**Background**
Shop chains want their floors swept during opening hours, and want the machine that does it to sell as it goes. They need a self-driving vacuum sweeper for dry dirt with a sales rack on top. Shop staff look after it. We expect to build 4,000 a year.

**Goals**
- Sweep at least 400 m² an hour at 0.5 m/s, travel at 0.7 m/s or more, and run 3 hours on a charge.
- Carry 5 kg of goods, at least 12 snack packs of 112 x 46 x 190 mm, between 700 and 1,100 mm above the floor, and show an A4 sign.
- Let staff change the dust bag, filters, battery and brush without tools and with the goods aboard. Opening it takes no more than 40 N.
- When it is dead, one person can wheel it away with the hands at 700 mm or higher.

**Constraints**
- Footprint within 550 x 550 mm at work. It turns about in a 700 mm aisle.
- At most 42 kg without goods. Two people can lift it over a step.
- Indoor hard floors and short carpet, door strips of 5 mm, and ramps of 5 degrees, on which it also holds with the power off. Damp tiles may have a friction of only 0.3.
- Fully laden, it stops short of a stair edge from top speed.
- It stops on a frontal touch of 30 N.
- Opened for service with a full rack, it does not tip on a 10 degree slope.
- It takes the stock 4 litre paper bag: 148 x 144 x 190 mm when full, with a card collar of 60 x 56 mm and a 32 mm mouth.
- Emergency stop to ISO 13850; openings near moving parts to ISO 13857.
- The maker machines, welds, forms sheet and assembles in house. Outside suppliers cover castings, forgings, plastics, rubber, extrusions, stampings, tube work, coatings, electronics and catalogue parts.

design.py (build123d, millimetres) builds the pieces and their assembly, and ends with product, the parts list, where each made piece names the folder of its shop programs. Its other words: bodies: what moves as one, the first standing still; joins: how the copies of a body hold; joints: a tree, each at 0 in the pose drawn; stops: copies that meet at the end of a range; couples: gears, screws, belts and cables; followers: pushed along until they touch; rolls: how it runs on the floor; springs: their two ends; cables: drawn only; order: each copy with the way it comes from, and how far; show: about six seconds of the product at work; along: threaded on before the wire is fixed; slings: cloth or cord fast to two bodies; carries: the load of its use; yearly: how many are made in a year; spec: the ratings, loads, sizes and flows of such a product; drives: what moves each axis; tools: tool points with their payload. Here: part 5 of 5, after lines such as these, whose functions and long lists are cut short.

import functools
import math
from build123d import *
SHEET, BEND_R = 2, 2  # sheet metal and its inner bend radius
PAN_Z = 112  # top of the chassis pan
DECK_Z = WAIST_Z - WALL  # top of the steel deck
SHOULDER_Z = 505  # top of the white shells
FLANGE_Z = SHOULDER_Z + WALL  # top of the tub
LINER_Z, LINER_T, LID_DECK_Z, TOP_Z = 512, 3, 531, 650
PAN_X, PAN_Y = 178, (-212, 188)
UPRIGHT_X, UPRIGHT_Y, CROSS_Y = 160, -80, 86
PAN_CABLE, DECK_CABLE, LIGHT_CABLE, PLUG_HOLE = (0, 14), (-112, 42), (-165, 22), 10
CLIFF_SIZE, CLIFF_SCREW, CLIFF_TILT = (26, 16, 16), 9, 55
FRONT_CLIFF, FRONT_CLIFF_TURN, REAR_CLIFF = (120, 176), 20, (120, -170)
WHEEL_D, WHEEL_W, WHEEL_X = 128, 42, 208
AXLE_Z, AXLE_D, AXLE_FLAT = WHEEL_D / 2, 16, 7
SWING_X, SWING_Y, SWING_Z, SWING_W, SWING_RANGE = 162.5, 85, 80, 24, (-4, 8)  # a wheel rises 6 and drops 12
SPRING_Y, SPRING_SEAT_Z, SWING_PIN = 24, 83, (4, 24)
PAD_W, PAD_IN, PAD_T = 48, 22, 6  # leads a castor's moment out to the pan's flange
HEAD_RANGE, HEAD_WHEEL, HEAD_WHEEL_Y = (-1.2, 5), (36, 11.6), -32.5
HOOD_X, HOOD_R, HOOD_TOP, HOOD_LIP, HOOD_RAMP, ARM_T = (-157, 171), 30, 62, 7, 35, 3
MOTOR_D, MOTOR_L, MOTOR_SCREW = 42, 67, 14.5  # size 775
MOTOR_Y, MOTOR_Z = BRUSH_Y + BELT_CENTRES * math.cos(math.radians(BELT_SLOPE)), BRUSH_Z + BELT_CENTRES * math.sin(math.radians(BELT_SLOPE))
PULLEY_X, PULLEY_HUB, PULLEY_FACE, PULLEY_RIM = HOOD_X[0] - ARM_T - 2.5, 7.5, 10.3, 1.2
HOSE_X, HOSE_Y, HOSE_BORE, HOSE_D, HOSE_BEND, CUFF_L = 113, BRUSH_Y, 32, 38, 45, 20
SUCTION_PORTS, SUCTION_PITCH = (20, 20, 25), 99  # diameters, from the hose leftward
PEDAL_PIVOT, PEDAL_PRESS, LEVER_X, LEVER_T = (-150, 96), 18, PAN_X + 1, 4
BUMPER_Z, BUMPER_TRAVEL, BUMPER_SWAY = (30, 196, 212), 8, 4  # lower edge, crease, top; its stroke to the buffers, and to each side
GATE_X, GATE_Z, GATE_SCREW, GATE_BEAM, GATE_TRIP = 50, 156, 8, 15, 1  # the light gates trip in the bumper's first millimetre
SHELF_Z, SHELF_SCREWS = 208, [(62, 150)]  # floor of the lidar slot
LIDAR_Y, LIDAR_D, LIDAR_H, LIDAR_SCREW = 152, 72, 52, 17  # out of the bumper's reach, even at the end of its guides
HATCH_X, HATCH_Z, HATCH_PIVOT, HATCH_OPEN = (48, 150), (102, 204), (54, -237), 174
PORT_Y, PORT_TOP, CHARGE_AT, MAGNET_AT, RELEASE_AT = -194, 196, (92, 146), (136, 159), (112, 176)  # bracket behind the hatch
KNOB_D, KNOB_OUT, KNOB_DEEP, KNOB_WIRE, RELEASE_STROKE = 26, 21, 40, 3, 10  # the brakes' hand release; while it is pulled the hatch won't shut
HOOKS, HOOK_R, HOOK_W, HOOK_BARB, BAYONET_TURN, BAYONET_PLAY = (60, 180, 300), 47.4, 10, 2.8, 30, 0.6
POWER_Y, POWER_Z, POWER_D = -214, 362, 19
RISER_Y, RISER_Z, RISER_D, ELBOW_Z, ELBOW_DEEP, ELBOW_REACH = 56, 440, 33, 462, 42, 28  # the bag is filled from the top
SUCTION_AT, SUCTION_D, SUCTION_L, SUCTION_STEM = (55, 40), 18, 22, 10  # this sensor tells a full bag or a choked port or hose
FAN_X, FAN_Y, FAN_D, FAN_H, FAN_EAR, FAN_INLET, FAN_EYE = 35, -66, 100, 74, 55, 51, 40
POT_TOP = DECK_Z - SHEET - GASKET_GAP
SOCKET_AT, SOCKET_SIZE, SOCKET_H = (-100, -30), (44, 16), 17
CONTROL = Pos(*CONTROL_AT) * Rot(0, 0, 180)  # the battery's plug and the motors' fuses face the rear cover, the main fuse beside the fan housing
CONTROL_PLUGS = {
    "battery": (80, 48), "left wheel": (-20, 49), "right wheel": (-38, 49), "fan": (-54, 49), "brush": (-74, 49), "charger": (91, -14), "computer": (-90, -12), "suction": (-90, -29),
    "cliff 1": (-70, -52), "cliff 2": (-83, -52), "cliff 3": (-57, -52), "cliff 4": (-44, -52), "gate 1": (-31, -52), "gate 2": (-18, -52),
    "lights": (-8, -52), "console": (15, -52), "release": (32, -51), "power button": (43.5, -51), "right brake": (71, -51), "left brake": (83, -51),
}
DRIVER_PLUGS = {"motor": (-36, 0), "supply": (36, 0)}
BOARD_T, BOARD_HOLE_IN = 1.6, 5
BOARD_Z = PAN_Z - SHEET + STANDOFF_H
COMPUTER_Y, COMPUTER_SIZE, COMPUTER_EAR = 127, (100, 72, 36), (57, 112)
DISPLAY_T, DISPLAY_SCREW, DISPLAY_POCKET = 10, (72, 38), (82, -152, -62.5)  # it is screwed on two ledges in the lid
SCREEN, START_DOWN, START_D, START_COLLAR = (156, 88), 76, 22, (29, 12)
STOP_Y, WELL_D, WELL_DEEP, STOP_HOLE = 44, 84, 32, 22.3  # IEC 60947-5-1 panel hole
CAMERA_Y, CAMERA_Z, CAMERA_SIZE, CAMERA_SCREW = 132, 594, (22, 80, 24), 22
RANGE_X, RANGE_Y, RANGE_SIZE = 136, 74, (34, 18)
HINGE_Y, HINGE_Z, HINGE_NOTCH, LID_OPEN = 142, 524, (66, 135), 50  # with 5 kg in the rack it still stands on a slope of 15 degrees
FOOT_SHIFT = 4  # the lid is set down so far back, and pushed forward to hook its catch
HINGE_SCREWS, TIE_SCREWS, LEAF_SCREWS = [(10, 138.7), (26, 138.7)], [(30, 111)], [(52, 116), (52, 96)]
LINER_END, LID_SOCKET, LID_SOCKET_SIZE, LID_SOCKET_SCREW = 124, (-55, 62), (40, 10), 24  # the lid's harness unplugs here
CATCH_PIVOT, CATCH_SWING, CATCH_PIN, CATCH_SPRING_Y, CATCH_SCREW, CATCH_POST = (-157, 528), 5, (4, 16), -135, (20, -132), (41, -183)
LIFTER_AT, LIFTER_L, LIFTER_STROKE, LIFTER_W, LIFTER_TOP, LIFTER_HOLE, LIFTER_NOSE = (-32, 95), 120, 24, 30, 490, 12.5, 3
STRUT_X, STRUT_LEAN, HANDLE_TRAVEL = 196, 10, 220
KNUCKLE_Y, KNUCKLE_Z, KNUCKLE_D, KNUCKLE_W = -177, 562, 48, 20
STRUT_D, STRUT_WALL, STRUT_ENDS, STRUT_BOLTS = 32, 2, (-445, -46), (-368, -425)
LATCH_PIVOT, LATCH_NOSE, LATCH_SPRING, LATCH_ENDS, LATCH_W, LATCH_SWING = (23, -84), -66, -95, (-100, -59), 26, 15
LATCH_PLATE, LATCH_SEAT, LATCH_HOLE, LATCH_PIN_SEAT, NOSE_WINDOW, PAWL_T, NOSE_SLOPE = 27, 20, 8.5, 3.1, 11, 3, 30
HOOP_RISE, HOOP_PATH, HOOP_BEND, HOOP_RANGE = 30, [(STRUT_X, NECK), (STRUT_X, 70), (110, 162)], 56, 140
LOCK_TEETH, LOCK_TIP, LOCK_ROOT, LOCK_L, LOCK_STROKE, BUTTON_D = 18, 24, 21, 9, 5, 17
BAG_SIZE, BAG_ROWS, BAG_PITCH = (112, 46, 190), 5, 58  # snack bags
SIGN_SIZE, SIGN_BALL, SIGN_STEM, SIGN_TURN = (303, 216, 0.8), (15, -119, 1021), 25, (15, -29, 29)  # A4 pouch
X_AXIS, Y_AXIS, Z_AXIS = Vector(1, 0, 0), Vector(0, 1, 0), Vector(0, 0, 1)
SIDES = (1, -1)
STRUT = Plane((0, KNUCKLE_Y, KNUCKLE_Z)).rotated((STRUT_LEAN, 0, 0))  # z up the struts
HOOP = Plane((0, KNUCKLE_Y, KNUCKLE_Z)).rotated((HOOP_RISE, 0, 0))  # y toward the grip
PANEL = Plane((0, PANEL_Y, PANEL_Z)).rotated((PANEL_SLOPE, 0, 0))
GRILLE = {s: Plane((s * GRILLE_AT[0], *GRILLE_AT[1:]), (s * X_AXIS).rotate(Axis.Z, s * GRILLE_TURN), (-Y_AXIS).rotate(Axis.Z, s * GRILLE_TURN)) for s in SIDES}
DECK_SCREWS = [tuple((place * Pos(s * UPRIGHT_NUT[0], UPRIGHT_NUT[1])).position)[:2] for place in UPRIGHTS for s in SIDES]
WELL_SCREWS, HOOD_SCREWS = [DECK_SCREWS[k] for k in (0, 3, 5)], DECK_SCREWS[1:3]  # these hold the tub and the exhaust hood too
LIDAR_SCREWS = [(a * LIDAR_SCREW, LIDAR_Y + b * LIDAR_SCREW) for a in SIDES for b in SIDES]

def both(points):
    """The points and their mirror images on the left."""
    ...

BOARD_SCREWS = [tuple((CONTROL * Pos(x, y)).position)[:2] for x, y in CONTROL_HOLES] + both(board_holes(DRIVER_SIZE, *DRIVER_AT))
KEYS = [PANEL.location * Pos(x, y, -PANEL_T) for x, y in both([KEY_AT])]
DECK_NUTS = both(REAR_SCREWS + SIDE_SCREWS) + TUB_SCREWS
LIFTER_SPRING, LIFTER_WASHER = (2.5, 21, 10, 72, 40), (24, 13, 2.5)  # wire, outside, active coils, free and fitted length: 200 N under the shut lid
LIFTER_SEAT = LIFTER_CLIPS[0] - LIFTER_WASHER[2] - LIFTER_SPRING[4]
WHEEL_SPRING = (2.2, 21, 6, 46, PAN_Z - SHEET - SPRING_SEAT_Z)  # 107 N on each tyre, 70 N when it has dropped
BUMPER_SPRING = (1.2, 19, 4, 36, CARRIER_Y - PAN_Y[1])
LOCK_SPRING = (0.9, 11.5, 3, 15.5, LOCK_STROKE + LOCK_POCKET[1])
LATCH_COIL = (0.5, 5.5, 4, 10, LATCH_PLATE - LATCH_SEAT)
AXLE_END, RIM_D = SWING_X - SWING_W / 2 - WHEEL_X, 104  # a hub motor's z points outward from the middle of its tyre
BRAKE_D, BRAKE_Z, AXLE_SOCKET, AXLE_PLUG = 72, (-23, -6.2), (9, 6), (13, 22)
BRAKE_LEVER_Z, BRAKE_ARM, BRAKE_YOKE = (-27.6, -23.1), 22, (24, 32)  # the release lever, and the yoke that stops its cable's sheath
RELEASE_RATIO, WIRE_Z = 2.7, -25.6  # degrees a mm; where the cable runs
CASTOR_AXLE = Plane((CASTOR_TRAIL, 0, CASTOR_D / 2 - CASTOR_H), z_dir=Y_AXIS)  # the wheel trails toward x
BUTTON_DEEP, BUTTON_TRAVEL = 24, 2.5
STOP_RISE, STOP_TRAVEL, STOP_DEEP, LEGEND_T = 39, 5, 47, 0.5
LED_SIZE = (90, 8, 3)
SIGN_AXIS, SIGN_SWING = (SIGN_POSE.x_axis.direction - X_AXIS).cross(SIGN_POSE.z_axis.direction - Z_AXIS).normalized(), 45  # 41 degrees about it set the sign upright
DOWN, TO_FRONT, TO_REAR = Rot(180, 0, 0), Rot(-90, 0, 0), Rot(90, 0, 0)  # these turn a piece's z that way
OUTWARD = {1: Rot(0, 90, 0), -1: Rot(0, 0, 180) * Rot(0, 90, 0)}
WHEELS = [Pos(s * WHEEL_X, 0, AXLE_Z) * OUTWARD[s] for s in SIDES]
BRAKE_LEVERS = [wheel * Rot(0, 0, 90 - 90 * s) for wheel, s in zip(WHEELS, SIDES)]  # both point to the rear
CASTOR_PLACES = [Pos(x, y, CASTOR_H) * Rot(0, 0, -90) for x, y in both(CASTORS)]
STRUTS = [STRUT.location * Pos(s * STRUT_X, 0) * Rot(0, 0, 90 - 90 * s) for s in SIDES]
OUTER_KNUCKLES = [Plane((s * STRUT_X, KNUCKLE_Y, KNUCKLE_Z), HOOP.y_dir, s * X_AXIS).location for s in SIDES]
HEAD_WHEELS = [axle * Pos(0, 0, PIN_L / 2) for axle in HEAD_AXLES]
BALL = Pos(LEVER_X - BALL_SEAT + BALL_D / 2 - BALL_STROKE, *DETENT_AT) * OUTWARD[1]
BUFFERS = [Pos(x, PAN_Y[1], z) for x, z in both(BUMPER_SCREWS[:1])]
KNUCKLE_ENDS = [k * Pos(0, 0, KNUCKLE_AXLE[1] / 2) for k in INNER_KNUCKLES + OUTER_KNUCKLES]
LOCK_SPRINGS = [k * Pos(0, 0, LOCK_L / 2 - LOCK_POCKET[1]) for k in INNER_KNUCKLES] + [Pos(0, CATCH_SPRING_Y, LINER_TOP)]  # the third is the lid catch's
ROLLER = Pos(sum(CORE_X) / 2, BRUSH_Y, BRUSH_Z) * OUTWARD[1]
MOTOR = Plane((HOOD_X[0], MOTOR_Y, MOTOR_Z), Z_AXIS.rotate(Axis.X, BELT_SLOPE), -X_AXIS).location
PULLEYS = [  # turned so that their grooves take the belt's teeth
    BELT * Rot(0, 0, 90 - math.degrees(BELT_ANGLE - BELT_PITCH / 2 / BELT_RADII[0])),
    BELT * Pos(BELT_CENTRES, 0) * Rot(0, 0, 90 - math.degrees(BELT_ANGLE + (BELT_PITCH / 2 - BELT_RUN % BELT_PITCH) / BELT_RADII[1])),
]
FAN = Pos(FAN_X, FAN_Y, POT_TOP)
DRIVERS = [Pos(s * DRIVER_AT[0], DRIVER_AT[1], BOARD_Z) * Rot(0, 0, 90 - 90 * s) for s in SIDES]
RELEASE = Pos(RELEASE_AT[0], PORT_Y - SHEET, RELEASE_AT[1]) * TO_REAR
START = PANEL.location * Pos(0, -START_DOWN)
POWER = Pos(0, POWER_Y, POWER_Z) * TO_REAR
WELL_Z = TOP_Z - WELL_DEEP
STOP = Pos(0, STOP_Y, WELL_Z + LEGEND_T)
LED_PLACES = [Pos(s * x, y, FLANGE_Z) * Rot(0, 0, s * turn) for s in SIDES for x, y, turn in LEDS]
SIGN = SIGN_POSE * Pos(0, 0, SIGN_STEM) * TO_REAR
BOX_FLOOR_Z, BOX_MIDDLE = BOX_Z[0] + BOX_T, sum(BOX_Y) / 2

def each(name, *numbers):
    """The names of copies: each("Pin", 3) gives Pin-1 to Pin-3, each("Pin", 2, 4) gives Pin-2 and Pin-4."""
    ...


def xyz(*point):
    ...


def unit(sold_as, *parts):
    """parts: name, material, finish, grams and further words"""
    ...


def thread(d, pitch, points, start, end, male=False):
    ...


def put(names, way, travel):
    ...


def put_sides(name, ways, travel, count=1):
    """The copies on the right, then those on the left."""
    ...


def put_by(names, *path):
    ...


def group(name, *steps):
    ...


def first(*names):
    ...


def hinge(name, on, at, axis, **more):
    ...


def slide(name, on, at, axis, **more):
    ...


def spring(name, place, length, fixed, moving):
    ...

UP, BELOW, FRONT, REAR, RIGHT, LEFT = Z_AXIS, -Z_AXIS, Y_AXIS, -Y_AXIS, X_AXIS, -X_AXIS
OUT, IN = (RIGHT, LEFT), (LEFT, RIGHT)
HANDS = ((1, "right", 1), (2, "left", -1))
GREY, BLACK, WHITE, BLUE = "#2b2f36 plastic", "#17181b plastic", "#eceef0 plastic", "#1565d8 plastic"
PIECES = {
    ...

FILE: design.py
    **unit("timing pulley HTD 3M, 16 teeth, 9 mm belt, bore 5", ("Motor pulley", "aluminium 6061", "aluminium", 7, {"threads": [{"male": False, "d": 3, "pitch": 0.5, "from": [2.5, 0, PULLEY_HUB / 2], "to": [6.5, 0, PULLEY_HUB / 2]}]})),
    **unit("timing belt round-tooth 3 mm, 9 wide, endless, 201 long, 67 teeth", ("Belt", "rubber", "black rubber", 4, {"flexible": True})),
    **unit("tufted brush sleeve 59 x 253, bore 24, four left-hand rows of nylon bristles", ("Long brush sleeve", "nylon", "#3b62b0 plastic", 85)),
    **unit("tufted brush sleeve 59 x 56, bore 24, four right-hand rows of nylon bristles", ("Short brush sleeve", "nylon", "#3b62b0 plastic", 19)),
    **unit("worm-drive hose clip 25 to 40, band 9, DIN 3017", ("Hose clip", "stainless steel 430", "stainless steel", 14)),
    **unit("stretch hose for vacuum cleaners, 32 bore, with push-on cuffs", ("Hose", "TPE", "dark grey plastic", 45, {"flexible": True})),
    **unit("brushless vacuum motor with impeller and driver, 24 V 150 W, 18000 rpm, with tacho output and thermal cut-out", ("Fan case", "steel", "zinc steel", 620), ("Fan impeller", "aluminium", "aluminium", 90)),
    **unit("paper dust bag 4 litres with card collar", ("Dust bag", "card", "#e9e2d0 paint", 30)),
    **unit("HEPA filter cartridge 90 x 29 with foam seal", ("Filter", "PP", "#5a5d62 plastic", 35), ("Filter seal", "foam", "black rubber", 2)),
    **unit("lithium-ion battery pack 25.2 V 30 Ah with protection board and thermistor", ("Battery", "ABS", BLACK, 4500)),
    **unit("blind-mate battery socket, 2 blades 40 A", ("Battery socket", "PA6", BLACK, 22, thread(3, 0.5, both([(SOCKET_SIZE[0] / 2 - 5, 0)]), 0, 7))),
    **unit("panel socket, 24 pins, keyed, for USB 2 and 2 A", ("Lid socket", "PA6", BLACK, 12, thread(3, 0.5, both([(LID_SOCKET_SCREW, 0)]), 0, -6))),
    **unit("cable plug, 24 pins, keyed, for USB 2 and 2 A", ("Lid plug", "PA6", BLACK, 8)),
    **unit("navigation computer module 12 V 15 W with CAN, USB and LTE", ("Navigation computer", "aluminium", "black paint", 420)),
    **unit("2D lidar 5 V 2 W, 12 m", ("Lidar", "PC", BLACK, 190, thread(3, 0.5, [(x, y - LIDAR_Y) for x, y in LIDAR_SCREWS], 0, 7))),
    **unit("time-of-flight cliff sensor 5 V, narrow beam, 20 to 600 mm", ("Cliff sensor", "ABS", BLACK, 6, thread(3, 0.5, both([(CLIFF_SCREW, 0)]), 0, -6))),
    **unit("vacuum sensor 5 V, 0 to 20 kPa, analogue, M10x1 stem with its seal and nut",
           ("Suction sensor", "PBT", BLACK, 9, thread(SUCTION_STEM, 1, [(0, 0)], 0, 9, True)), ("Suction sensor nut", "PA6", BLACK, 0.5, thread(SUCTION_STEM, 1, [(0, 0)], 0, -3))),
    **unit("slotted light gate 5 V, gap 5", ("Light gate", "PC", BLACK, 2)),
    **unit("depth camera, USB 5 V 3 W", ("Depth camera", "aluminium", "#0b0c10 plastic", 72, thread(3, 0.5, [(0, s * CAMERA_SCREW) for s in SIDES], 0, 6))),
    **unit("time-of-flight range sensor, USB 5 V", ("Range sensor", "PC", "#0b0c10 plastic", 8)),
    **unit("touch display 7 inch, USB 5 V 3 W", ("Display", "glass", "#cfe9ff plastic", 210, thread(3, 0.5, both([DISPLAY_SCREW, (DISPLAY_SCREW[0], -DISPLAY_SCREW[1])]), -DISPLAY_T, 6 - DISPLAY_T))),
    **unit("capacitive touch key 22 x 10, 5 V, self-adhesive", ("Touch key", "PC", "#3a3d42 plastic", 1)),
    **unit("side-emitting LED module, blue, 12 V 1 W, self-adhesive", ("LED module", "silicone", "#2f9bff plastic", 4)),
    **unit("panel push button 22 mm, momentary, raised collar, lit 12 V", ("Start button body", "stainless steel 304", "stainless steel", 45, thread(START_D, 1, [(0, 0)], 0, -14, True)), ("Start button", "PC", BLUE, 3)),
    **unit("brass lock nut M22x1 for a push button", ("Start button nut", "brass", "nickel", 5, thread(START_D, 1, [(0, 0)], 0, -3))),
    **unit("panel push button 19 mm, latching, short, 5 A", ("Power button body", "stainless steel 304", "stainless steel", 20, thread(POWER_D, 1, [(0, 0)], 0, -14, True)), ("Power button", "PC", "#127a55 plastic", 2)),
    **unit("twist-lock pull knob M19x1 for two Bowden cables, stroke 10, with an NC switch 24 V 3 A",
           ("Release knob body", "stainless steel 304", "stainless steel", 45, thread(POWER_D, 1, [(0, 0)], 0, -14, True)), ("Release knob", "PA6", "yellow plastic", 14)),
    **unit("brass lock nut M19x1 for a push button", *((name, "brass", "nickel", 4, thread(POWER_D, 1, [(0, 0)], 0, -3)) for name in ("Power button nut", "Release knob nut"))),
    **unit("emergency stop switch for a 22 mm hole, red mushroom 40, twist release, two NC contacts, hexagon nut", ("Stop button body", "pa6", "black plastic", 14, thread(22, 1.5, [(0, 0)], -0.5, -13, True)), ("Stop button head", "pa6", "red plastic", 14), ("Stop button nut", "pa6", "grey plastic", 4, thread(22, 1.5, [(0, 0)], 0, -6)), ("Stop button contacts", "pa6", "grey plastic", 28)),
    **unit("yellow legend disc 60 for a 22 mm stop button", ("Stop legend", "PC", "yellow plastic", 2)),
    **unit("round charging socket M16x1, 3 pins, 7 A, with nut", ("Charge socket", "zinc alloy, nickel plated", "nickel", 12, thread(16, 1, [(0, 0)], 0, 11.5, True)), ("Charge socket nut", "brass", "nickel", 1.4, thread(16, 1, [(0, 0)], 0, -2))),
    # A hinge maker builds this one to the drawing; its friction clips are not drawn
    **unit("torque hinge 128 wide, 6 N m, with a flat foot and a stop tail", ("Hinge foot", "steel", "blackened steel", 170), ("Hinge leaf", "steel", "blackened steel", 150, thread(4, 0.7, both(LEAF_SCREWS), LINER_Z + LINER_T, LINER_Z + LINER_T + 5))),
    **unit("sign clip with a stiff ball joint", ("Sign clamp", "PC", "clear", 7), ("Sign jaw", "PC", "clear", 6)),
    **unit("bag of roast chestnuts", ("Snack bag", "PP", "#d9cfd6 plastic", 80, {"prop": True})),
}

BODIES = {
    "frame": ["Chassis pan-1"],
    "swing axle": ["Swing shaft-1", *each("Axle screw", 4), *(copy for name in ("Swing arm", "Swing pin", "Swing clip", "Hub motor stator", "Hub brake", "Axle plug") for copy in each(name, 2))],
    **{f"{hand} brake lever": [f"Brake lever-{n}"] for n, hand, _ in HANDS},
    **{f"{hand} wheel": [f"Hub motor rotor-{n}", f"Tyre-{n}"] for n, hand, _ in HANDS},
    **{f"castor {n}": [f"Castor fork-{n}"] for n in range(1, 5)},
    **{f"castor wheel {n}": [f"Castor wheel-{n}"] for n in range(1, 5)},
    "head": ["Brush hood-1", "Motor arm-1", "Lift arm-1", "Nozzle-1", "Brush motor case-1", "Belt-1", "Bearing cup-1", "Roller cap-1", "Thumb screw-1", "Lift pin-1", "Belt guard-1", "Floor lip-1", "Lip strip-1", "Hose clip-1",
             *each("Head bush", 2), *each("Hood screw", 4), *each("Cup screw", 2), *each("Bearing outer ring", 3), *each("Motor screw", 2), *each("Motor washer", 2), *each("Nozzle screw", 6),
             *each("Lip screw", 5), *each("Guard screw", 2), *each("Head wheel screw", 2), *each("Head nut", 3)],
    **{f"{hand} head wheel": [f"Head wheel-{n}"] for n, hand, _ in HANDS},
    "pedal": ["Pedal lever-1", "Pedal shaft-1", "Pedal clip-1", "Pedal-1", *each("Pedal screw", 2)],
    "plunger": ["Ball plunger ball-1"],

    "brush": ["Brush shaft-1", "Drive pin-1", "Roller core-1", "Roller stub-1", "Brush pulley-1", "Brush pulley screw-1", *each("Bearing inner ring", 3), "Long brush sleeve-1", "Short brush sleeve-1"],
    "brush motor": ["Brush motor rotor-1", "Motor pulley-1", "Motor pulley screw-1"],
    "fan": ["Fan impeller-1"],
    "bumper": ["Bumper-1", "Bumper carrier-1", *each("Bumper insert", 4), *each("Bumper screw", 4)],
    "hatch": ["Hatch-1", "Magnet-1", *each("Hatch pin", 2)],
    "lid": ["Lid-1", "Lid liner-1", "Hinge leaf-1", "Camera bracket-1", "Depth camera-1", "Screen panel-1", "Display-1", "Start button body-1", "Start button nut-1", "Stop legend-1", "Stop button body-1",
            "Stop button nut-1", "Stop button contacts-1", *each("Lid screw", 8), *each("Liner screw", 8), *each("Lid foot", 2), *each("Camera screw", 2), *each("Range sensor", 2), *each("Arch", 2), *each("Arch screw", 4),
            *each("Hoop rest", 2), "Right rack bracket-1", "Left rack bracket-1", *each("U-bolt", 2), *each("Wing nut", 4), "Box floor-1", *each("Box long wall", 2), *each("Box short wall", 2), *each("Box screw", 4),
            *each("Box nut", 4), *each("Box washer", 4), *each("Camera nut", 2), *each("Snack bag", 3 * BAG_ROWS), "Sign clamp-1",
            "Catch bracket-1", *each("Catch nut", 2), "Lock spring-3", *each("Display screw", 4), *each("Touch key", 2)],
    "lid catch": ["Lid catch-1", *each("Catch pin", 2)],
    "lifter": ["Lifter rod-1", "Lifter washer-1", *each("Lifter clip", 2)],
    "sign": ["Sign jaw-1", "Sign-1"],
    "stop button": ["Stop button head-1"],
    "start button": ["Start button-1"],
    "power button": ["Power button-1"],
    "release knob": ["Release knob-1"],
    **{f"{hand} latch": [f"Latch-{n}", f"Latch pawl-{n}", f"Latch pin-{n}"] for n, hand, _ in HANDS},
    "handle": [*each("Slide tube", 2), *each("Stop bush", 2), *each("Bush pin", 2), *each("Knuckle", 2), *each("Knuckle screw", 2), *each("Lock spring", 2), *each("Knuckle axle", 2),
               *each("Knuckle washer", 4), *each("Knuckle axle screw", 4)],
    **{f"{hand} lock": [f"Lock gear-{n}"] for n, hand, _ in HANDS},
    **{f"{hand} lock button": [f"Lock button-{n}"] for n, hand, _ in HANDS},
    "hoop": ["Hoop-1", *each("Knuckle", 3, 4), *each("Knuckle screw", 3, 4)],
}

JOINS = [
    *([name, "Chassis pan-1", "weld"] for name in [*each("Upright", 3), "Bulkhead-1", "Port bracket-1", "Weld nut-4", "Plunger nut-1"]),  # spot and projection welds
    *([name, "Bulkhead-1", "weld"] for name in each("Weld nut", 2)), ["Weld nut-3", "Upright-3", "weld"],
    *([name, "Chassis pan-1", "weld"] for name in each("Rear castor pad", 2) + each("Front castor pad", 2)),  # MAG, to the pan and its flange
    ["Hinge post-1", "Deck-1", "weld"], ["Hinge bar-1", "Hinge post-1", "weld"], ["Pedal lever-1", "Pedal shaft-1", "weld"],  # MAG
    ["Lid strike-1", "Deck-1", "weld"], ["Lifter bracket-1", "Hinge post-1", "weld"], ["Hose stub-1", "Stub plate-1", "weld"], ["Stub plate-1", "Upright-3", "weld"],  # MAG
    *([f"Deck nut-{n + 1}", f"Upright-{n // 2 + 1}", "press"] for n in range(6)),
    *([f"Strut nut-{n + 1}", f"Upright-{n // 2 + 1}", "press"] for n in range(4)),
    *([name, "Chassis pan-1", "press"] for name in each("Standoff", len(BOARD_SCREWS)) + each("Pan nut", 6) + each("Pedal bush", 2) + each("Swing bush", 2)),
    *([name, "Bulkhead-1", "press"] for name in each("Shelf nut", 2) + each("Gate nut", 4) + each("Buffer nut", 2)),
    *([name, "Deck-1", "press"] for name in each("Cover nut", len(DECK_NUTS)) + each("Deck stud", 9)),
    *([name, "Tub-1", "press"] for name in each("Tub limiter", 3)), *([name, "Exhaust hood-1", "press"] for name in each("Hood limiter", 2)),
    *([name, "Camera bracket-1", "press"] for name in each("Camera nut", 2)),
    *([name, "Catch bracket-1", "press"] for name in each("Catch nut", 2)), *([name, "Lid catch-1", "press"] for name in each("Catch pin", 2)),
    *([f"Box nut-{n + 1}", ("Right", "Left")[n // 2] + " rack bracket-1", "press"] for n in range(4)),
    *([f"Swing pin-{n}", name, "press"] for n in (1, 2) for name in (f"Swing arm-{n}", "Swing shaft-1")),
    ["Head bush-1", "Lift arm-1", "press"], ["Head bush-2", "Motor arm-1", "press"],
    *([name, "Bearing cup-1", "press"] for name in each("Bearing outer ring", 2)), ["Bearing outer ring-3", "Roller cap-1", "press"],
    *([name, "Brush shaft-1", "press"] for name in [*each("Bearing inner ring", 2), "Drive pin-1"]), ["Bearing inner ring-3", "Roller stub-1", "press"],
    *([f"Strut pin-{n}", f"{name}-{n}", "press"] for n in (1, 2) for name in ("Strut saddle", "Strut tube", "Strut filler")),
    *([f"Axle plug-{n}", f"Hub motor stator-{n}", "press"] for n in (1, 2)), ["Lid plug-1", "Lid socket-1", "press"],  # plugs, pushed in by hand
    *([name, "Bumper-1", "press"] for name in each("Bumper insert", 4)), *([f"Sleeve insert-{n}", f"Sleeve-{n}", "press"] for n in (1, 2)),  # knurled inserts, set with heat
    *([name, "Hatch-1", "glue"] for name in ["Magnet-1", *each("Hatch pin", 2)]),
    ["Hose-1", "Nozzle-1", "press"], ["Hose-1", "Hose stub-1", "press"], ["Dust bag-1", "Inlet elbow-1", "press"],  # soft cuffs and a rubber lip, pushed on by hand
    *([name, "Hose-1", "clamp"] for name in each("Hose clip", 2)),
    *([name, "Roller core-1", "glue"] for name in ["Long brush sleeve-1", "Short brush sleeve-1", "Roller stub-1"]), ["Inlet elbow-1", "Tub-1", "glue"],
    *([f"Lock button-{n}", f"Knuckle-{n + 2}", "snap"] for n in (1, 2)),
    *([name, "Rear shell-1", "snap"] for name in each("Grille", 2)),  # a bayonet with a detent
    # Down to the lid's feet, "glue" is self-adhesive backing or double-sided tape
    *([name, "Tub-1", "glue"] for name in ["Rear light guide-1", *each("Side light guide", 2), *each("LED module", 4), "Fan gasket-2", "Riser gasket-1"]),
    ["Cover gasket-1", "Bag cover-1", "glue"], ["Fan gasket-1", "Fan case-1", "glue"], ["Housing gasket-1", "Fan housing-1", "glue"], ["Hood gasket-1", "Exhaust hood-1", "glue"],
    *([name, "Lid-1", "glue"] for name in ["Screen panel-1", *each("Touch key", 2), *each("Range sensor", 2), *each("Hoop rest", 2)]),
    *([name, "Chassis pan-1", "glue"] for name in each("Glide ring", 3)),
    *([name, "Lid liner-1", "glue"] for name in each("Lid foot", 2)),
    ["Cover gasket-1", "Tub-1", "rests"], ["Battery-1", "Tub-1", "rests"], ["Motor filter-1", "Tub-1", "rests"], ["Stop button contacts-1", "Stop button body-1", "snap"],
    *([f"Bush pin-{n}", f"Slide tube-{n}", "press"] for n in (1, 2)),
    *([f"Latch pin-{n}", f"Latch pawl-{n}", "press"] for n in (1, 2)), *([f"Latch-{n}", f"Latch pawl-{n}", "glue"] for n in (1, 2)),
    *([name, "Box floor-1", "glue"] for name in each("Box long wall", 2) + each("Box short wall", 2)),
    *([long, short, "glue"] for long in each("Box long wall", 2) for short in each("Box short wall", 2)),
    *([name, "Box floor-1", "rests"] for name in each("Snack bag", 3 * BAG_ROWS)),
    ["Sign clamp-1", "Box long wall-1", "clamp"], ["Sign jaw-1", "Sign-1", "clamp"],
]

LOCKS_IN = {f"{hand} lock button": LOCK_STROKE for _, hand, _ in HANDS}
LATCHES_UP = {f"{hand} latch": LATCH_SWING for _, hand, _ in HANDS}
JOINTS = [
    hinge("swing axle", "frame", (0, SWING_Y, SWING_Z), RIGHT, range=list(SWING_RANGE)),
    *(hinge(f"{hand} wheel", "swing axle", WHEELS[n - 1], LEFT) for n, hand, _ in HANDS),
    *(hinge(f"{hand} brake lever", "swing axle", BRAKE_LEVERS[n - 1] * Pos(0, 0, sum(BRAKE_LEVER_Z) / 2), LEFT, range=[0, RELEASE_RATIO * RELEASE_STROKE]) for n, hand, _ in HANDS),
    *(hinge(f"castor {n + 1}", "frame", place, UP) for n, place in enumerate(CASTOR_PLACES)),
    *(hinge(f"castor wheel {n + 1}", f"castor {n + 1}", place * CASTOR_AXLE.location, LEFT) for n, place in enumerate(CASTOR_PLACES)),
    hinge("head", "frame", (0, SWING_Y, SWING_Z), LEFT, range=list(HEAD_RANGE), holds_by="load"),  # the floor carries it on its two wheels
    *(hinge(f"{hand} head wheel", "head", HEAD_WHEELS[n - 1], LEFT) for n, hand, _ in HANDS),
    hinge("pedal", "frame", (LEVER_X, *PEDAL_PIVOT), RIGHT, range=[0, PEDAL_PRESS], holds_by=["Ball plunger ball-1", "Pedal lever-1"]),
    slide("plunger", "frame", BALL, LEFT, range=[0, 2]),
    hinge("brush", "head", ROLLER, RIGHT),
    hinge("brush motor", "head", MOTOR, RIGHT),
    hinge("fan", "frame", FAN * Pos(0, 0, -40), UP),
    slide("bumper", "frame", (0, PAN_Y[1], GATE_Z), REAR, range=[0, BUMPER_TRAVEL]),
    hinge("hatch", "frame", (*HATCH_PIVOT, MAGNET_AT[1]), BELOW, range=[0, HATCH_OPEN], holds_by=["Magnet-1", "Port bracket-1"]),
    *(hinge(f"{hand} latch", "frame", STRUTS[n - 1] * Pos(LATCH_PIVOT[0], 0, LATCH_PIVOT[1]), s * STRUT.y_dir, range=[0, LATCH_SWING]) for n, hand, s in HANDS),
    slide("handle", "frame", STRUTS[0] * Pos(0, 0, STRUT_ENDS[1]), STRUT.z_dir, range=[0, HANDLE_TRAVEL], after={**LOCKS_IN, "hoop": HOOP_RANGE, **LATCHES_UP}, holds_by=["Latch pawl-1", "Slide tube-1"]),
    *(slide(f"{hand} lock", "handle", OUTER_KNUCKLES[n - 1], -s * X_AXIS, range=[0, LOCK_STROKE]) for n, hand, s in HANDS),
    *(slide(f"{hand} lock button", "hoop", OUTER_KNUCKLES[n - 1], -s * X_AXIS, range=[0, LOCK_STROKE]) for n, hand, s in HANDS),
    hinge("hoop", "handle", (0, KNUCKLE_Y, KNUCKLE_Z), RIGHT, range=[0, HOOP_RANGE], after=LOCKS_IN, holds_by=["Lock gear-1", "Knuckle-3"]),
    # The catch keeps the lid shut. The lifter bears its weight, and the hinge's friction holds it where it is left; near the end a full rack leans it on its stop.
    hinge("lid", "frame", (0, HINGE_Y, HINGE_Z), LEFT, range=[0, LID_OPEN], after={**LOCKS_IN, "hoop": HOOP_RANGE, "lid catch": CATCH_SWING}, holds_by=["Hinge leaf-1", "Hinge foot-1"]),
    hinge("lid catch", "lid", (0, *CATCH_PIVOT), LEFT, range=[0, CATCH_SWING]),
    slide("lifter", "frame", (*LIFTER_AT, LIFTER_TOP), UP, range=[-1, LIFTER_STROKE]),
    slide("stop button", "lid", STOP * Pos(0, 0, STOP_RISE), BELOW, range=[0, STOP_TRAVEL], holds_by=["Stop button head-1", "Stop button body-1"]),
    slide("start button", "lid", START * Pos(0, 0, START_COLLAR[1]), -PANEL.z_dir, range=[0, BUTTON_TRAVEL], holds_by=["Start button-1", "Start button body-1"]),
    slide("power button", "frame", POWER, FRONT, range=[0, BUTTON_TRAVEL], holds_by=["Power button-1", "Power button body-1"]),
    slide("release knob", "frame", RELEASE, REAR, range=[0, RELEASE_STROKE], after={"hatch": 90}, holds_by=["Release knob-1", "Release knob body-1"]),
    {**hinge("sign", "lid", SIGN_BALL, SIGN_AXIS, range={"tilt": [-8, 8], "lean": [-8, 8], "turn": [0, SIGN_SWING]}, holds_by=["Sign jaw-1", "Sign clamp-1"]), "type": "ball"},
]

STOPS = [{"joint": joint, "at": at, "between": list(between)} for joint, at, *between in [
    *(("swing axle", at, "Hub motor stator-1", "Chassis pan-1") for at in SWING_RANGE),
    ("head", HEAD_RANGE[0], "Lift pin-1", "Pedal lever-1"), ("head", HEAD_RANGE[1], "Lift arm-1", "Chassis pan-1"),
    *(("pedal", at, "Pedal lever-1", "Pedal stop screw-1") for at in (0, PEDAL_PRESS)),
    ("bumper", 0, "Bumper carrier-1", "Bumper guide-1"), ("bumper", BUMPER_TRAVEL, "Bumper screw-1", "Bumper buffer-1"),
    ("hatch", 0, "Magnet-1", "Port bracket-1"), ("hatch", HATCH_OPEN, "Hatch-1", "Rear cover-1"),
    *((f"{hand} latch", at, f"Latch-{n}", f"Sleeve-{n}") for n, hand, _ in HANDS for at in (0, LATCH_SWING)),
    ("handle", 0, "Slide tube-1", "Strut filler-1"), ("handle", HANDLE_TRAVEL, "Stop bush-1", "Guide bush-1"),
    *((f"{hand} lock", at, f"Lock gear-{n}", f"Knuckle-{k}") for n, hand, _ in HANDS for at, k in ((0, n + 2), (LOCK_STROKE, n))),
    *((f"{hand} lock button", at, f"Lock button-{n}", f"Knuckle-{n + 2}") for n, hand, _ in HANDS for at in (0, LOCK_STROKE)),
    ("hoop", 0, "Knuckle-3", "Knuckle-1"), ("hoop", HOOP_RANGE, "Knuckle-3", "Knuckle-1"),
    ("lid", 0, "Lid foot-1", "Tub-1"), ("lid", LID_OPEN, "Hinge leaf-1", "Hinge foot-1"),
    ("lid catch", 0, "Lid catch-1", "Catch bracket-1"), ("lid catch", CATCH_SWING, "Lid catch-1", "Lid-1"),
    ("stop button", STOP_TRAVEL, "Stop button head-1", "Stop button body-1"),
]]

FOLLOWERS = [
    {"joint": "head", "between": ["Lift pin-1", "Pedal lever-1"], "pushed": True},
    {"joint": "lifter", "between": ["Lifter rod-1", "Lid liner-1"], "toward": 1},
    {"joint": "plunger", "between": ["Ball plunger ball-1", "Pedal lever-1"], "toward": -1},
    *({"joint": f"{hand} lock", "between": [f"Lock gear-{n}", f"Lock button-{n}"], "toward": -1} for n, hand, _ in HANDS),
]

SPRINGS = [
    *(spring(f"Wheel spring-{n}", Pos(s * SWING_X, SPRING_Y, SPRING_SEAT_Z), WHEEL_SPRING[4], "swing axle", "frame") for n, _, s in HANDS),
    *(spring(f"Bumper spring-{n}", BUFFERS[n - 1] * TO_FRONT, BUMPER_SPRING[4], "frame", "bumper") for n in (1, 2)),
    *(spring(f"Latch spring-{n}", STRUTS[n - 1] * Pos(LATCH_SEAT, 0, LATCH_SPRING) * OUTWARD[1], LATCH_COIL[4], "frame", f"{hand} latch") for n, hand, _ in HANDS),
    *(spring(f"Lock spring-{n}", LOCK_SPRINGS[n - 1], LOCK_SPRING[4], f"{hand} lock", "handle") for n, hand, _ in HANDS),
    spring("Lock spring-3", LOCK_SPRINGS[2], LOCK_SPRING[4], "lid", "lid catch"),
    spring("Lifter spring-1", Pos(*LIFTER_AT, LIFTER_SEAT), LIFTER_SPRING[4], "frame", "lifter"),
]

ORDER = [
    # the welded chassis and what is pressed into it
    first("Chassis pan-1"),
    put([*each("Upright", 3), "Bulkhead-1", "Port bracket-1"], UP, 30), put(each("Rear castor pad", 2) + each("Front castor pad", 2), BELOW, 10),
    put(each("Weld nut", 3), UP, 10), put(["Weld nut-4", "Plunger nut-1"], LEFT, 12), group("stub", first("Stub plate-1"), put("Hose stub-1", BELOW, 10)), put("@stub", UP, 30),
    put(each("Deck nut", 6), BELOW, 10), *put_sides("Strut nut", IN, 10, 2), put(each("Standoff", len(BOARD_SCREWS)), BELOW, 12), put("Grommet-1", UP, 10),
    put(each("Pan nut", 4), UP, 10), put(each("Pan nut", 5, 6), BELOW, 10), put(each("Shelf nut", 2), BELOW, 10), put(each("Gate nut", 4) + each("Buffer nut", 2), REAR, 10),
    *put_sides("Pedal bush", OUT, 12), *put_sides("Swing bush", IN, 12), put(each("Glide ring", 3), BELOW, 10), put(["Ball plunger body-1", "Ball plunger ball-1"], LEFT, 26),
    # brush head
    group("drive cup", first("Bearing cup-1"), *(put([f"Bearing outer ring-{n}", f"Bearing inner ring-{n}"], RIGHT, 20) for n in (1, 2))),
    group("drive shaft", first("Brush shaft-1"), put("Drive pin-1", UP, 20)),
    group("drive end", first("Motor arm-1"), put("Head bush-2", RIGHT, 12), put("@drive cup", LEFT, 20), put(each("Cup screw", 2), LEFT, 10), put("@drive shaft", RIGHT, 45)),
    group("lift end", first("Lift arm-1"), put("Head bush-1", LEFT, 12), put("Lift pin-1", RIGHT, 14), put("Head nut-3", LEFT, 12)),
    group("brush head", first("Brush hood-1"), put("Nozzle-1", UP, 10), put(each("Nozzle screw", 6), UP, 12), put("Floor lip-1", REAR, 10), put("Lip strip-1", REAR, 10), put(each("Lip screw", 5), REAR, 12),
          put("@drive end", LEFT, 45), put("@lift end", RIGHT, 15), *put_sides("Hood screw", IN, 16, 2),
          *put_sides("Head wheel", IN, 15), *put_sides("Head wheel screw", IN, 26), put("Head nut-1", RIGHT, 12), put("Head nut-2", LEFT, 12),
          put(["Brush motor case-1", "Brush motor rotor-1"], RIGHT, 35), put(each("Motor washer", 2), LEFT, 10), put(each("Motor screw", 2), LEFT, 12),
          put(["Brush pulley-1", "Motor pulley-1"], LEFT, 25),
          *(put(name, place.x_axis.direction, 14) for name, place in zip(("Brush pulley screw-1", "Motor pulley screw-1"), PULLEYS)),
          {"put": ["Belt-1"], "in_place": "wound"},  # the endless belt is looped round the pulleys before they go on, then tensioned in the motor's slots
          put("Belt guard-1", LEFT, 30), put(each("Guard screw", 2), LEFT, 30)),
    # running gear
    put(each("Castor post", 4), BELOW, 30), put(each("Post screw", 4), UP, 25),
    group("castors", first(*each("Castor head", 4), *each("Castor fork", 4), *each("Castor wheel", 4))), put("@castors", BELOW, 30),
    put(each("Spring buffer", 2), BELOW, 20), put(each("Wheel spring", 2), BELOW, 25), put("@brush head", BELOW, 120),
    put(each("Swing arm", 2), BELOW, 60), put("Swing shaft-1", RIGHT, 380), put(each("Swing pin", 2), BELOW, 30), put(each("Swing clip", 2), BELOW, 20),
    *(put([f"Hub motor stator-{n}", f"Hub motor rotor-{n}", f"Tyre-{n}", f"Hub brake-{n}", f"Brake lever-{n}"], s * X_AXIS, 45) for n, _, s in HANDS), put(each("Axle screw", 4), BELOW, 12), *put_sides("Axle plug", IN, 10),
    group("lever", first("Pedal lever-1"), put("Pedal shaft-1", LEFT, 12)),
    put("@lever", RIGHT, 375), put("Pedal clip-1", BELOW, 20), put("Pedal stop screw-1", RIGHT, 16), put("Pedal-1", UP, 10), put(each("Pedal screw", 2), BELOW, 16),
    # boards and sensors
    put(["Control board-1", "Wheel driver-2"], UP, 20), put_by("Wheel driver-1", (0, 0, 40), (0, -30, 0), (0, 0, 140)), put(each("Board screw", len(BOARD_SCREWS)), UP, 10),
    # Both ends of the hose are pushed home and clipped in the open, before the shelf and the deck close them in. It is bent into place
    {"put": ["Hose-1"], "in_place": "threaded"}, {"put": each("Hose clip", 2), "along": "Hose-1"},
    put(each("Cliff sensor", 2, 4), BELOW, 10), put(each("Rear cliff screw", 4), UP, 14),
    put(each("Light gate", 2), FRONT, 10), put(each("Gate screw", 4), FRONT, 12), put(each("Bumper buffer", 2), FRONT, 14),
    put_by("Navigation computer-1", (0, 0, 10), (150, 0, 0), (0, 0, 120)), put(each("Computer screw", 2), UP, 10),
    group("lidar", first("Lidar shelf-1"), put("Lidar-1", UP, 20), put(each("Lidar screw", 4), BELOW, 12)), put("@lidar", UP, 80), put(each("Shelf screw", 2), UP, 10),
    put("Charge socket-1", FRONT, 16), put("Charge socket nut-1", REAR, 14), put(["Release knob body-1", "Release knob-1"], REAR, 45), put("Release knob nut-1", FRONT, 42),
    group("door", first("Hatch-1"), put("Magnet-1", FRONT, 6)), put("@door", REAR, 50), put("Hatch pin-1", BELOW, 24), put("Hatch pin-2", UP, 24),
    # struts, deck and base covers
    *(group(f"{hand} strut", first(f"Strut tube-{n}"), put(f"Strut filler-{n}", -STRUT.z_dir, 90), put(f"Strut saddle-{n}", -s * X_AXIS, 20), put(f"Strut pin-{n}", s * X_AXIS, 56)) for n, hand, s in HANDS),
    *(put(f"@{hand} strut", s * X_AXIS, 30) for _, hand, s in HANDS), *put_sides("Strut bolt", OUT, 66, 2),
    group("post", first("Hinge post-1"), put("Hinge bar-1", UP, 15), put("Lifter bracket-1", REAR, 20)),
    group("fan", first("Fan case-1", "Fan impeller-1"), put("Fan gasket-1", UP, 10)),
    group("pot", first("Fan housing-1"), put("Housing gasket-1", UP, 10), put("Lead grommet-1", BELOW, 10)),
    group("fan deck", first("Deck-1"), put("@post", UP, 20), put("Lid strike-1", UP, 20), put(each("Cover nut", len(DECK_NUTS)), BELOW, 10), put(each("Deck stud", 8), UP, 18), put("Deck stud-9", BELOW, 18),
          put(each("Gasket spacer", 8), BELOW, 16), put("@fan", BELOW, 20), put(each("Lock nut", 4), BELOW, 12), put("@pot", BELOW, 100), put(each("Lock nut", 5, 6, 7, 8), BELOW, 12),
          put("Battery socket-1", UP, 10), put(each("Socket screw", 2), BELOW, 10), put("Grommet-2", UP, 10), put(each("Cliff sensor", 1, 3), BELOW, 10), put(each("Front cliff screw", 4), UP, 10),
          put("Lifter spring-1", REAR, 30), put("Lifter washer-1", REAR, 30), put("Lifter rod-1", UP, 110), put(each("Lifter clip", 2), REAR, 25)),
    group("exhaust", first("Exhaust hood-1"), put("Hood gasket-1", BELOW, 10), put(each("Hood limiter", 2), UP, 10)),
    put("@fan deck", UP, 400), put_by("@exhaust", (0, 0, 16), (0, 60, 0), (0, 0, 250)), put([f"Deck screw-{n + 1}" for n, at in enumerate(DECK_SCREWS) if at not in WELL_SCREWS], UP, 16), put("Lock nut-9", UP, 12),
    put(["Right cover-1", "Left cover-1"], STRUT.z_dir, 480), put(each("Cover screw", 4), UP, 10),
    # waist; the harness is plugged together before the front shell, the bumper and the rear cover shut it in
    group("back", first("Rear shell-1"), put(["Power button body-1", "Power button-1"], REAR, 30), put("Power button nut-1", FRONT, 25)),
    put("@back", STRUT.z_dir, 260), put(each("Shell screw", 4), UP, 250),
    group("tub", first("Tub-1"), put(["Fan gasket-2", "Riser gasket-1", "Suction sensor-1"], BELOW, 12), put("Suction sensor nut-1", UP, 240), put(each("Tub limiter", 3), UP, 240), put("Inlet elbow-1", UP, 50)),
    put("@tub", UP, 280),
    put([f"Deck screw-{n + 1}" for n, at in enumerate(DECK_SCREWS) if at in WELL_SCREWS], UP, 260), put(each("Tub screw", 3), UP, 260), put(each("Tie screw", 2), UP, 14),
    put("Lid socket-1", BELOW, 20), put(each("Lid socket screw", 2), UP, 12), put("Front shell-1", FRONT, 380), put(each("Shoulder screw", 6), UP, 16),
    group("bumper shell", first("Bumper-1"), put(each("Bumper insert", 4), REAR, 12), put("Bumper carrier-1", REAR, 30), put(each("Bumper screw", 4), REAR, 14)),
    put(each("Bumper spring", 2), FRONT, 20), put("@bumper shell", FRONT, 240), put(each("Glide ring", 4, 5), BELOW, 10), put_by("Glide ring-6", (0, 0, -8), (0, -12, 0), (0, 0, -110)),
    put(each("Bumper guide", 3), BELOW, 25),
    put("Rear cover-1", REAR, 90), put(each("Cover screw", 5, 6), BELOW, 12),
    put(["Rear light guide-1", *each("Side light guide", 2), *each("LED module", 4)], UP, 10),
    # what the user changes by hand
    # The stub is pressed in while the inner ring lies on the anvil; a sleeve on the outer ring then presses both into the cap. No force crosses the balls.
    group("end bearing", first("Bearing outer ring-3", "Bearing inner ring-3"), put("Roller stub-1", LEFT, 12)),
    group("end cap", first("Roller cap-1"), put("@end bearing", LEFT, 12)),
    group("roller", first("Roller core-1"), put("Long brush sleeve-1", LEFT, 260), put("Short brush sleeve-1", RIGHT, 60), put("@end cap", RIGHT, 25)),
    put("@roller", RIGHT, 380), put("Thumb screw-1", RIGHT, 12),
    *(step for n, _, s in HANDS for step in (put([f"Filter-{n}", f"Filter seal-{n}"], GRILLE[s].z_dir, 50),
                                        {**put(f"Grille-{n}", GRILLE[s].z_dir, 25), "turn": {"at": xyz(GRILLE[s].origin), "axis": xyz(GRILLE[s].z_dir), "angle": BAYONET_TURN}})),
    put("Motor filter-1", UP, 240), put_by("Dust bag-1", (0, -10, 0), (0, 0, 220)), group("bag lid", first("Bag cover-1"), put("Cover gasket-1", BELOW, 10)), put("@bag lid", UP, 20), put("Battery-1", UP, 235),
    # lid
    group("console", first("Screen panel-1"), put(["Start button body-1", "Start button-1"], PANEL.z_dir, 30), put("Start button nut-1", -PANEL.z_dir, 25)),
    group("camera foot", first("Camera bracket-1"), put(each("Camera nut", 2), UP, 10)), group("catch foot", first("Catch bracket-1"), put(each("Catch nut", 2), UP, 10)),
    group("liner", first("Lid liner-1"), put("@camera foot", UP, 20), put(["Hinge leaf-1", "Hinge foot-1"], FRONT, 40), put("@catch foot", UP, 20), put(each("Liner screw", 8), BELOW, 10),
          put("Lock spring-3", UP, 15), put_by("Lid catch-1", (0, 0, 3), (0, -5, 0), (0, 0, 70)), *put_sides("Catch pin", OUT, 20), put(each("Lid foot", 2), BELOW, 10),
          put("Depth camera-1", FRONT, 10), put(each("Camera screw", 2), REAR, 10)),
    group("top", first("Lid-1"), put("Display-1", PANEL.z_dir, 20), put(each("Display screw", 4), -PANEL.z_dir, 12), put("@console", PANEL.z_dir, 40), put(each("Touch key", 2), PANEL.z_dir, 10),
          put(each("Hoop rest", 2), UP, 12), put(each("Arch", 2), UP, 30), put(each("Arch screw", 4), BELOW, 14),
          put("Stop legend-1", UP, 40), put(["Stop button body-1", "Stop button head-1"], UP, 50), put("Stop button nut-1", BELOW, 15), put("Stop button contacts-1", BELOW, 15),
          put(each("Range sensor", 2), BELOW, 15), put_by("@liner", (0, -3, 0), (0, 0, -135)), put(each("Lid screw", 8), BELOW, 16)),
    put("Lid plug-1", UP, 14), put_by("@top", (0, -FOOT_SHIFT, 0), (0, 0, 60)), put(each("Hinge screw", 4), UP, 160),
    # handle
    *(group(f"{hand} sleeve", first(f"Sleeve-{n}"), put(f"Sleeve insert-{n}", s * X_AXIS, 10)) for n, hand, s in HANDS),
    group("folding handle", first("Hoop-1"), put(each("Knuckle", 3, 4), -HOOP.y_dir, 30), put("Knuckle screw-3", LEFT, 25), put("Knuckle screw-4", RIGHT, 25),
          *put_sides("Lock gear", IN, 35), *put_sides("Lock spring", IN, 20), *put_sides("Knuckle", IN, 30), *put_sides("Knuckle axle", IN, 35),
          *(put(f"{name}-{n + 1}", end.z_axis.direction, 20) for name in ("Knuckle washer", "Knuckle axle screw") for n, end in enumerate(KNUCKLE_ENDS)), *put_sides("Lock button", OUT, 25),
          put(each("Slide tube", 2), -STRUT.z_dir, 30), *put_sides("Knuckle screw", IN, 25), *(put(f"@{hand} sleeve", -STRUT.z_dir, 330) for _, hand, _ in HANDS),
          put(each("Guide bush", 2), -STRUT.z_dir, 330), put(each("Stop bush", 2), -STRUT.z_dir, 30), *put_sides("Bush pin", OUT, 32)),
    put("@folding handle", STRUT.z_dir, 330), *put_sides("Sleeve screw", OUT, 14), *put_sides("Latch spring", OUT, 10),
    *(put_by(f"Latch pawl-{n}", *((STRUTS[n - 1] * Pos(move)).position - STRUTS[n - 1].position for move in ((2, 0, 1.1), (18, 0, 0)))) for n in (1, 2)), *put_sides("Latch", OUT, 20), put(each("Latch pin", 2), -STRUT.y_dir, 30),
    # sales rack
    *(group(f"{hand} bracket", first(f"{hand.title()} rack bracket-1"), put(each("Box nut", 2 * n - 1, 2 * n), BELOW, 10)) for n, hand, _ in HANDS),
    put(each("U-bolt", 2), BELOW, 60), put("@right bracket", UP, 45), put("@left bracket", UP, 45), put(each("Wing nut", 4), UP, 40),
    group("box", first("Box floor-1"), put(each("Box long wall", 2), UP, 10), put(each("Box short wall", 2), UP, 160)), put("@box", UP, 20), put(each("Box washer", 4), UP, 10), put(each("Box screw", 4), UP, 16),
    put(each("Snack bag", 3 * BAG_ROWS), UP, 160), put(["Sign clamp-1", "Sign jaw-1"], UP, 35), put("Sign-1", SIGN.y_axis.direction, 30),
]


def cable(d, *way, finish="black rubber", bend=None):
    """A cable along corners (x, y, z), or (x, y, z, body) from where on another body carries it, with round bends."""
    corners, through, body = [Vector(*p[:3]) for p in way], [], "frame"
    runs = [(b - a).normalized() for a, b in zip(corners, corners[1:])]
    for given, corner, before, after in zip(way, corners, runs[:1] + runs, runs + runs[-1:]):
        body = given[3] if len(given) > 3 else body
        reach = (bend or 3.2 * d) * math.tan(math.radians(before.get_angle(after)) / 2)
        for point, heading in ((corner - before * reach, before), (corner + after * reach, after)):
            if not through or math.dist(xyz(point), through[-1][1]) > 1:
                through.append([body, xyz(point), xyz(heading)])
    return {"d": d, "finish": finish, "through": through}


def rise(x, y, z):
    return [(x, y, BOARD_Z + BOARD_T), (x, y, z)]


def from_control(plug, z):
    return rise(*xyz(CONTROL * Pos(CONTROL_PLUGS[plug]))[:2], z)


def from_driver(n, plug, z):
    return rise(*xyz(DRIVERS[n - 1] * Pos(DRIVER_PLUGS[plug]))[:2], z)


def through_deck(k, low, high):
    """Nine cables share the deck's grommet."""
    x, y, _ = Vector(DECK_CABLE) + Vector(8.5, 0).rotate(Axis.Z, k * 360 / 9)
    return [(x, y, low), (x, y, high)]


def from_computer(k):
    y = COMPUTER_Y + 9 * (k - 2)
    return [(-COMPUTER_SIZE[0] / 2, y, 128), (-104 - 5 * k, y, 128), (-104 - 5 * k, 80, 160)]


def socket_pin(k):
    return LID_SOCKET[0] + 7 * (2 - k), LID_SOCKET[1]


def to_socket(k):
    """Up in front of the battery's well, to the socket in the tub's flange."""
    return [*through_deck(k, 165, 400 - 8 * k), (*socket_pin(k), 440 - 4 * k), (*socket_pin(k), SHOULDER_Z - 14)]


def from_plug(k):
    """Through the liner's window into a loop, which pays out the 65 mm that the open lid needs."""
    x, y = socket_pin(k)
    return [(x, y, FLANGE_Z + 8), (x, y, 604), (x, 20, 604), (x, 20, 534, "lid")]


def to_axle(n, d, offset):
    """Down through the pan's grommet, and with a bow to the plug in the axle."""
    s, (x, y) = SIDES[n - 1], offset
    at = (s * x, PAN_CABLE[1] + y)
    return [(*at, 146 + d), (*at, AXLE_Z), (s * 60, 34 + y, AXLE_Z), (s * 100, y / 2, AXLE_Z, "swing axle"), (s * (WHEEL_X + AXLE_END - AXLE_PLUG[1]), y / 2, AXLE_Z)]


KNOB_END, BOWDEN_BEND = PORT_Y - SHEET + KNOB_DEEP, 25


def bowden(n):
    """The sheath and the wire from the release knob, through a window of the upright, to a brake's yoke and lever."""
    _, hand, s = HANDS[n - 1]
    x, z, y, out, inner = RELEASE_AT[0] + s * KNOB_WIRE, RELEASE_AT[1], -BRAKE_ARM, s * (WHEEL_X + WIRE_Z), s * (UPRIGHT_X - 13)
    across = [(x, -140, z), (inner, -108, 190)] if s > 0 else [(x, -116, z), (60, -112, 205), (inner, -112, 205)]
    way = [(x, KNOB_END, z, "frame"), *across, (inner, y, 205), (inner, y, 165), (out, y, 125), (out, y, AXLE_Z + BRAKE_YOKE[1], "swing axle")]
    wire = [(x, PORT_Y - SHEET + 5.5 + RELEASE_STROKE, z, "release knob"), *way, (out, y, AXLE_Z, f"{hand} brake lever")]
    return cable(5, *way, bend=BOWDEN_BEND), cable(1.5, *wire, finish="steel", bend=BOWDEN_BEND)


def behind_panel(x, y, deep, lead):
    return [tuple(PANEL.from_local_coords((x, y, -deep - more))) for more in (lead, 0)]


LED_Z, LED_HALF = FLANGE_Z + 1.5, LED_SIZE[0] / 2


def led_end(n, end):
    return (*xyz(LED_PLACES[n] * Pos(end * LED_HALF, 0))[:2], LED_Z)


# Rails. Battery 25.2 V, 30 A at most: blind-mate socket, 2 x 4 mm2, 30 A fuse on the control board.
#   Charger 29.4 V 5 A: GX16 socket, 7.5 A fuse and a blocking diode, so its pins are dead. Its third pin tells that a plug is in, which keeps the drives off.
#   Switched 24 V, 3 A: through the power button to the two converters, and on through the release knob's switch to the two stop loops.
#   Drives 24 V, 18 A rated, and held to 25 A by the drivers' limits: through two relays in series, each fed by its own contact of the stop button.
#     The second closes when 10 ohms have charged the rail. A third relay on the second's loop cuts that resistor off, so either loop alone isolates.
#     The controller reads both loops and the rail, and won't start on a stuck contact.
#   12 V 3 A and 5 V 1 A from the converters, 3.3 V from a regulator.
# Hub motors (4 A, 9 A peak): one wheel driver each, on the drive rail by a 10 A fuse and on CAN; one lead with three phases, Hall sensors and encoder.
# Hub brakes (0.33 A each): springs apply them. Their coils lift them only while a stop loop is whole and the controller's MOSFET is on; their wires join the motor's lead at the axle's plug.
#   The knob behind the hatch lifts them by two Bowden cables, without current, to wheel the robot by hand. Pulled, it opens both stop loops and keeps the hatch from shutting.
# Brush motor (3 A, 8 A stalled): 7.5 A fuse, MOSFET and shunt on the control board. Vacuum motor (6.5 A): 10 A fuse, PWM and tacho wires to its own driver.
# Suction sensor: 5 V and an analogue input. Too much vacuum for the fan's speed means a full bag or a choke: the robot stops the fan and reports it.
# Computer: 12 V and CAN. Lidar, depth camera, display and range sensors: USB from the computer, the lid's through its 24-pin plug. Touch keys: inputs of the display.
# Cliff sensors: 5 V, one input each. Light gates: 5 V, read as four levels on one input. Start button: an input, in the stop button's cable. LED modules: 12 V, one MOSFET.
# The two-core leads can't be swapped: power button Micro-Fit 2-way, release switch XH 3-way, brakes XH 2-way, lights PH 2-way, brush VH 2-way.
CABLES = [
    cable(7, *from_control("battery", 190), (*SOCKET_AT, 190), (*SOCKET_AT, DECK_Z), finish="red rubber"),
    cable(5, *from_control("charger", 170), (-80, -110, 170), (60, -110, 170), (CHARGE_AT[0], -135, CHARGE_AT[1]), (CHARGE_AT[0], PORT_Y + 9.5, CHARGE_AT[1])),

    cable(3, *from_control("release", 175), (-20, -105, 175), (78, -105, 175), (RELEASE_AT[0], -140, RELEASE_AT[1] - 6), (RELEASE_AT[0], KNOB_END, RELEASE_AT[1] - 6)),
    *bowden(1), *bowden(2),
    cable(3, *from_control("suction", 168), (*SUCTION_AT, 168), (*SUCTION_AT, DECK_Z - SUCTION_L)),
    *(cable(6, *from_control(f"{hand} wheel", 157), *from_driver(n, "supply", 157)[::-1]) for n, hand, _ in HANDS),
    *(cable(6, *from_driver(n, "motor", 152), *to_axle(n, 6, (5, 3))) for n in (1, 2)),
    *(cable(3, *from_control(f"{hand} brake", 149), *to_axle(n, 3, (7.5, -4.5))) for n, hand, _ in HANDS),
    cable(5, *from_control("brush", 164), (0, PAN_CABLE[1] - 6, 164), (0, PAN_CABLE[1] - 6, 70), (30, -25, MOTOR_Z), (0, MOTOR_Y, MOTOR_Z, "head"), (HOOD_X[0] + MOTOR_L + 4, MOTOR_Y, MOTOR_Z)),
    cable(5, *from_control("fan", 150), (FAN_X, FAN_Y, 150), (FAN_X, FAN_Y, POT_TOP - FAN_H)),
    cable(5, *from_control("computer", 146), (70, -20, 146), (70, 96, 146), (92, COMPUTER_Y, 128), (COMPUTER_SIZE[0] / 2, COMPUTER_Y, 128)),
    cable(4, (4, LIDAR_Y, PAN_Z + COMPUTER_SIZE[2]), (4, LIDAR_Y, SHELF_Z)),
    *(cable(3, *from_control(f"cliff {2 * n - 1}", 162), *through_deck(6 + n, 162, DECK_Z + 14), (-76, 162, DECK_Z + 14), (s * FRONT_CLIFF[0], FRONT_CLIFF[1], DECK_Z + 14), (s * FRONT_CLIFF[0], FRONT_CLIFF[1], DECK_Z - SHEET)) for n, _, s in HANDS),
    *(cable(3, *from_control(f"cliff {2 * n}", 140), (x, -24, 140), (x, -150, 140), (s * REAR_CLIFF[0], REAR_CLIFF[1], 140), (s * REAR_CLIFF[0], REAR_CLIFF[1], PAN_Z - SHEET - PAD_T))
      for (n, _, s), x in zip(HANDS, (82, -140))),
    *(cable(3, *from_control(f"gate {n}", GATE_Z), (s * 64, 0, GATE_Z), (s * 64, 110, GATE_Z), (s * GATE_X, 150, GATE_Z), (s * GATE_X, PAN_Y[1], GATE_Z)) for n, _, s in HANDS),
    cable(3, *from_control("power button", 163), *through_deck(6, 163, 330), (-14, 20, 430), (-14, -140, 430), (0, -181, 430), (0, -181, POWER_Z), (0, POWER_Y + BUTTON_DEEP, POWER_Z)),
    cable(3, *from_control("lights", 160), *through_deck(5, 160, 420), (*LIGHT_CABLE, 470), (*LIGHT_CABLE, LED_Z + 1), (-178, 8, LED_Z + 0.5), led_end(3, -1)),
    *(cable(3, led_end(2 * n - 1, -s), (s * 176, -96, LED_Z), (s * 173, -126, LED_Z), (s * 147, -146, LED_Z), (s * 147, -178, LED_Z), led_end(2 * n - 2, s)) for n, _, s in HANDS),
    cable(3, led_end(0, -1), led_end(2, 1)),
    cable(5, *from_control("console", 165), *to_socket(0)),
    *(cable(d, *from_computer(k), *to_socket(k + 1)) for k, d in enumerate((4, 4, 3, 3))),
    cable(5, *from_plug(0), (-26, 60, 550), (-26, 98, WELL_Z - 39), (5, STOP_Y + 40, WELL_Z - 39), (5, STOP_Y + 19, WELL_Z - 39)),
    cable(3, (0, STOP_Y - 19, WELL_Z - 39, "lid"), (0, 0, WELL_Z - 39), (0, -120, 542), *behind_panel(0, -START_DOWN, BUTTON_DEEP, 10)),
    cable(4, *from_plug(1), (-30, 60, 534), (-30, 120, 534), (0, 120, 534), (0, 120, CAMERA_Z - CAMERA_SIZE[1] / 2)),
    cable(4, *from_plug(2), *behind_panel(-40, 0, DISPLAY_T, 40)),
    *(cable(2, (*xyz(key), "lid"), (*xyz(key)[:2], 550), *behind_panel(s * 50, -25, DISPLAY_T, 24)) for key, s in zip(KEYS, SIDES)),
    *(cable(3, *from_plug(n + 2), (s * 90, 40, 523), (s * 100, RANGE_Y, 523), (s * (RANGE_X - RANGE_SIZE[0] / 2), RANGE_Y, 523)) for n, _, s in HANDS),
]

product = {
    "name": "Autonomous vacuum sweeper with a sales rack",
    "yearly": 4000,
    "pieces": PIECES,
    "bodies": BODIES,
    "joins": JOINS,
    "joints": JOINTS,
    "stops": STOPS,
    "followers": FOLLOWERS,
    "couples": [{"follows": "brush motor", "drive": "brush", "between": ["Motor pulley-1", "Brush pulley-1"], "belt": "Belt-1"},
                *({"follows": f"{hand} brake lever", "drive": "release knob", "ratio": RELEASE_RATIO, "cable": True} for _, hand, _ in HANDS)],
    "rolls": {"along": xyz(FRONT), "wheels": [[f"{hand} wheel", f"Tyre-{n}"] for n, hand, _ in HANDS] + [[f"castor wheel {n}", f"Castor wheel-{n}"] for n in range(1, 5)]
              + [[f"{hand} head wheel", f"Head wheel-{n}"] for n, hand, _ in HANDS]},
    "slings": [["Hose-1", "frame", "head"]],  # a bellows that follows the head and never stops it
    "springs": SPRINGS,
    "drives": [
        *({"joint": f"{hand} wheel", "by": [f"Hub motor stator-{n}", f"Hub motor rotor-{n}"], "rated": 3, "peak": 8, "speed": 720, "brake": True} for n, hand, _ in HANDS),
        {"joint": "brush", "by": ["Brush motor case-1", "Brush motor rotor-1"], "rated": 0.35, "peak": 1, "speed": 9000},
        {"joint": "fan", "by": ["Fan case-1", "Fan impeller-1"], "rated": 0.06, "peak": 0.1, "speed": 108000},
    ],
    "tools": [{"on": "Box floor-1", "at": [0, BOX_MIDDLE, BOX_FLOOR_Z], "payload_kg": 5}],
    "carries": [{"on": ["Box floor-1"], "newtons": 50}],
    "cables": CABLES,
    "order": ORDER,
    "show": [
        {"light": True, "move": {"roll": 450, "brush": 1800, "fan": 3600}, "seconds": 2, "steady": True},
        {"move": {"bumper": BUMPER_TRAVEL}, "seconds": 0.3},
        {"move": {"bumper": 0, "roll": 300, "pedal": PEDAL_PRESS}, "seconds": 0.8},
        {"move": LOCKS_IN, "seconds": 0.4},
        {"move": {"hoop": HOOP_RANGE}, "seconds": 0.9},
        {"move": LATCHES_UP, "seconds": 0.2},
        {"move": {"handle": HANDLE_TRAVEL}, "seconds": 0.8},
        {"move": {"lid catch": CATCH_SWING}, "seconds": 0.2},
        {"move": {"lid": 35, "hatch": 90}, "seconds": 1},
        {"move": {"release knob": RELEASE_STROKE}, "seconds": 0.2},
    ],
    "spec": {
        "grams": 37000,
        "volts": 25.2, "watts": 200, "run_hours": 3,  # the mean at normal suction; about 260 W at full suction
        "flows": [  # into the dust bag: all the air from under the nozzle's neck, and its share from the farthest port
            {"of": "air", "bar": 0.08, "in": [x, HOSE_Y, z], "out": [HOSE_X, RISER_Y - ELBOW_REACH - 10, ELBOW_Z], "bore": bore}
            for x, z, bore in ((HOSE_X, HOOD_TOP + 14, 24), (HOSE_X - 2 * SUCTION_PITCH, HOOD_TOP - 2, 12))
        ],
    },
}
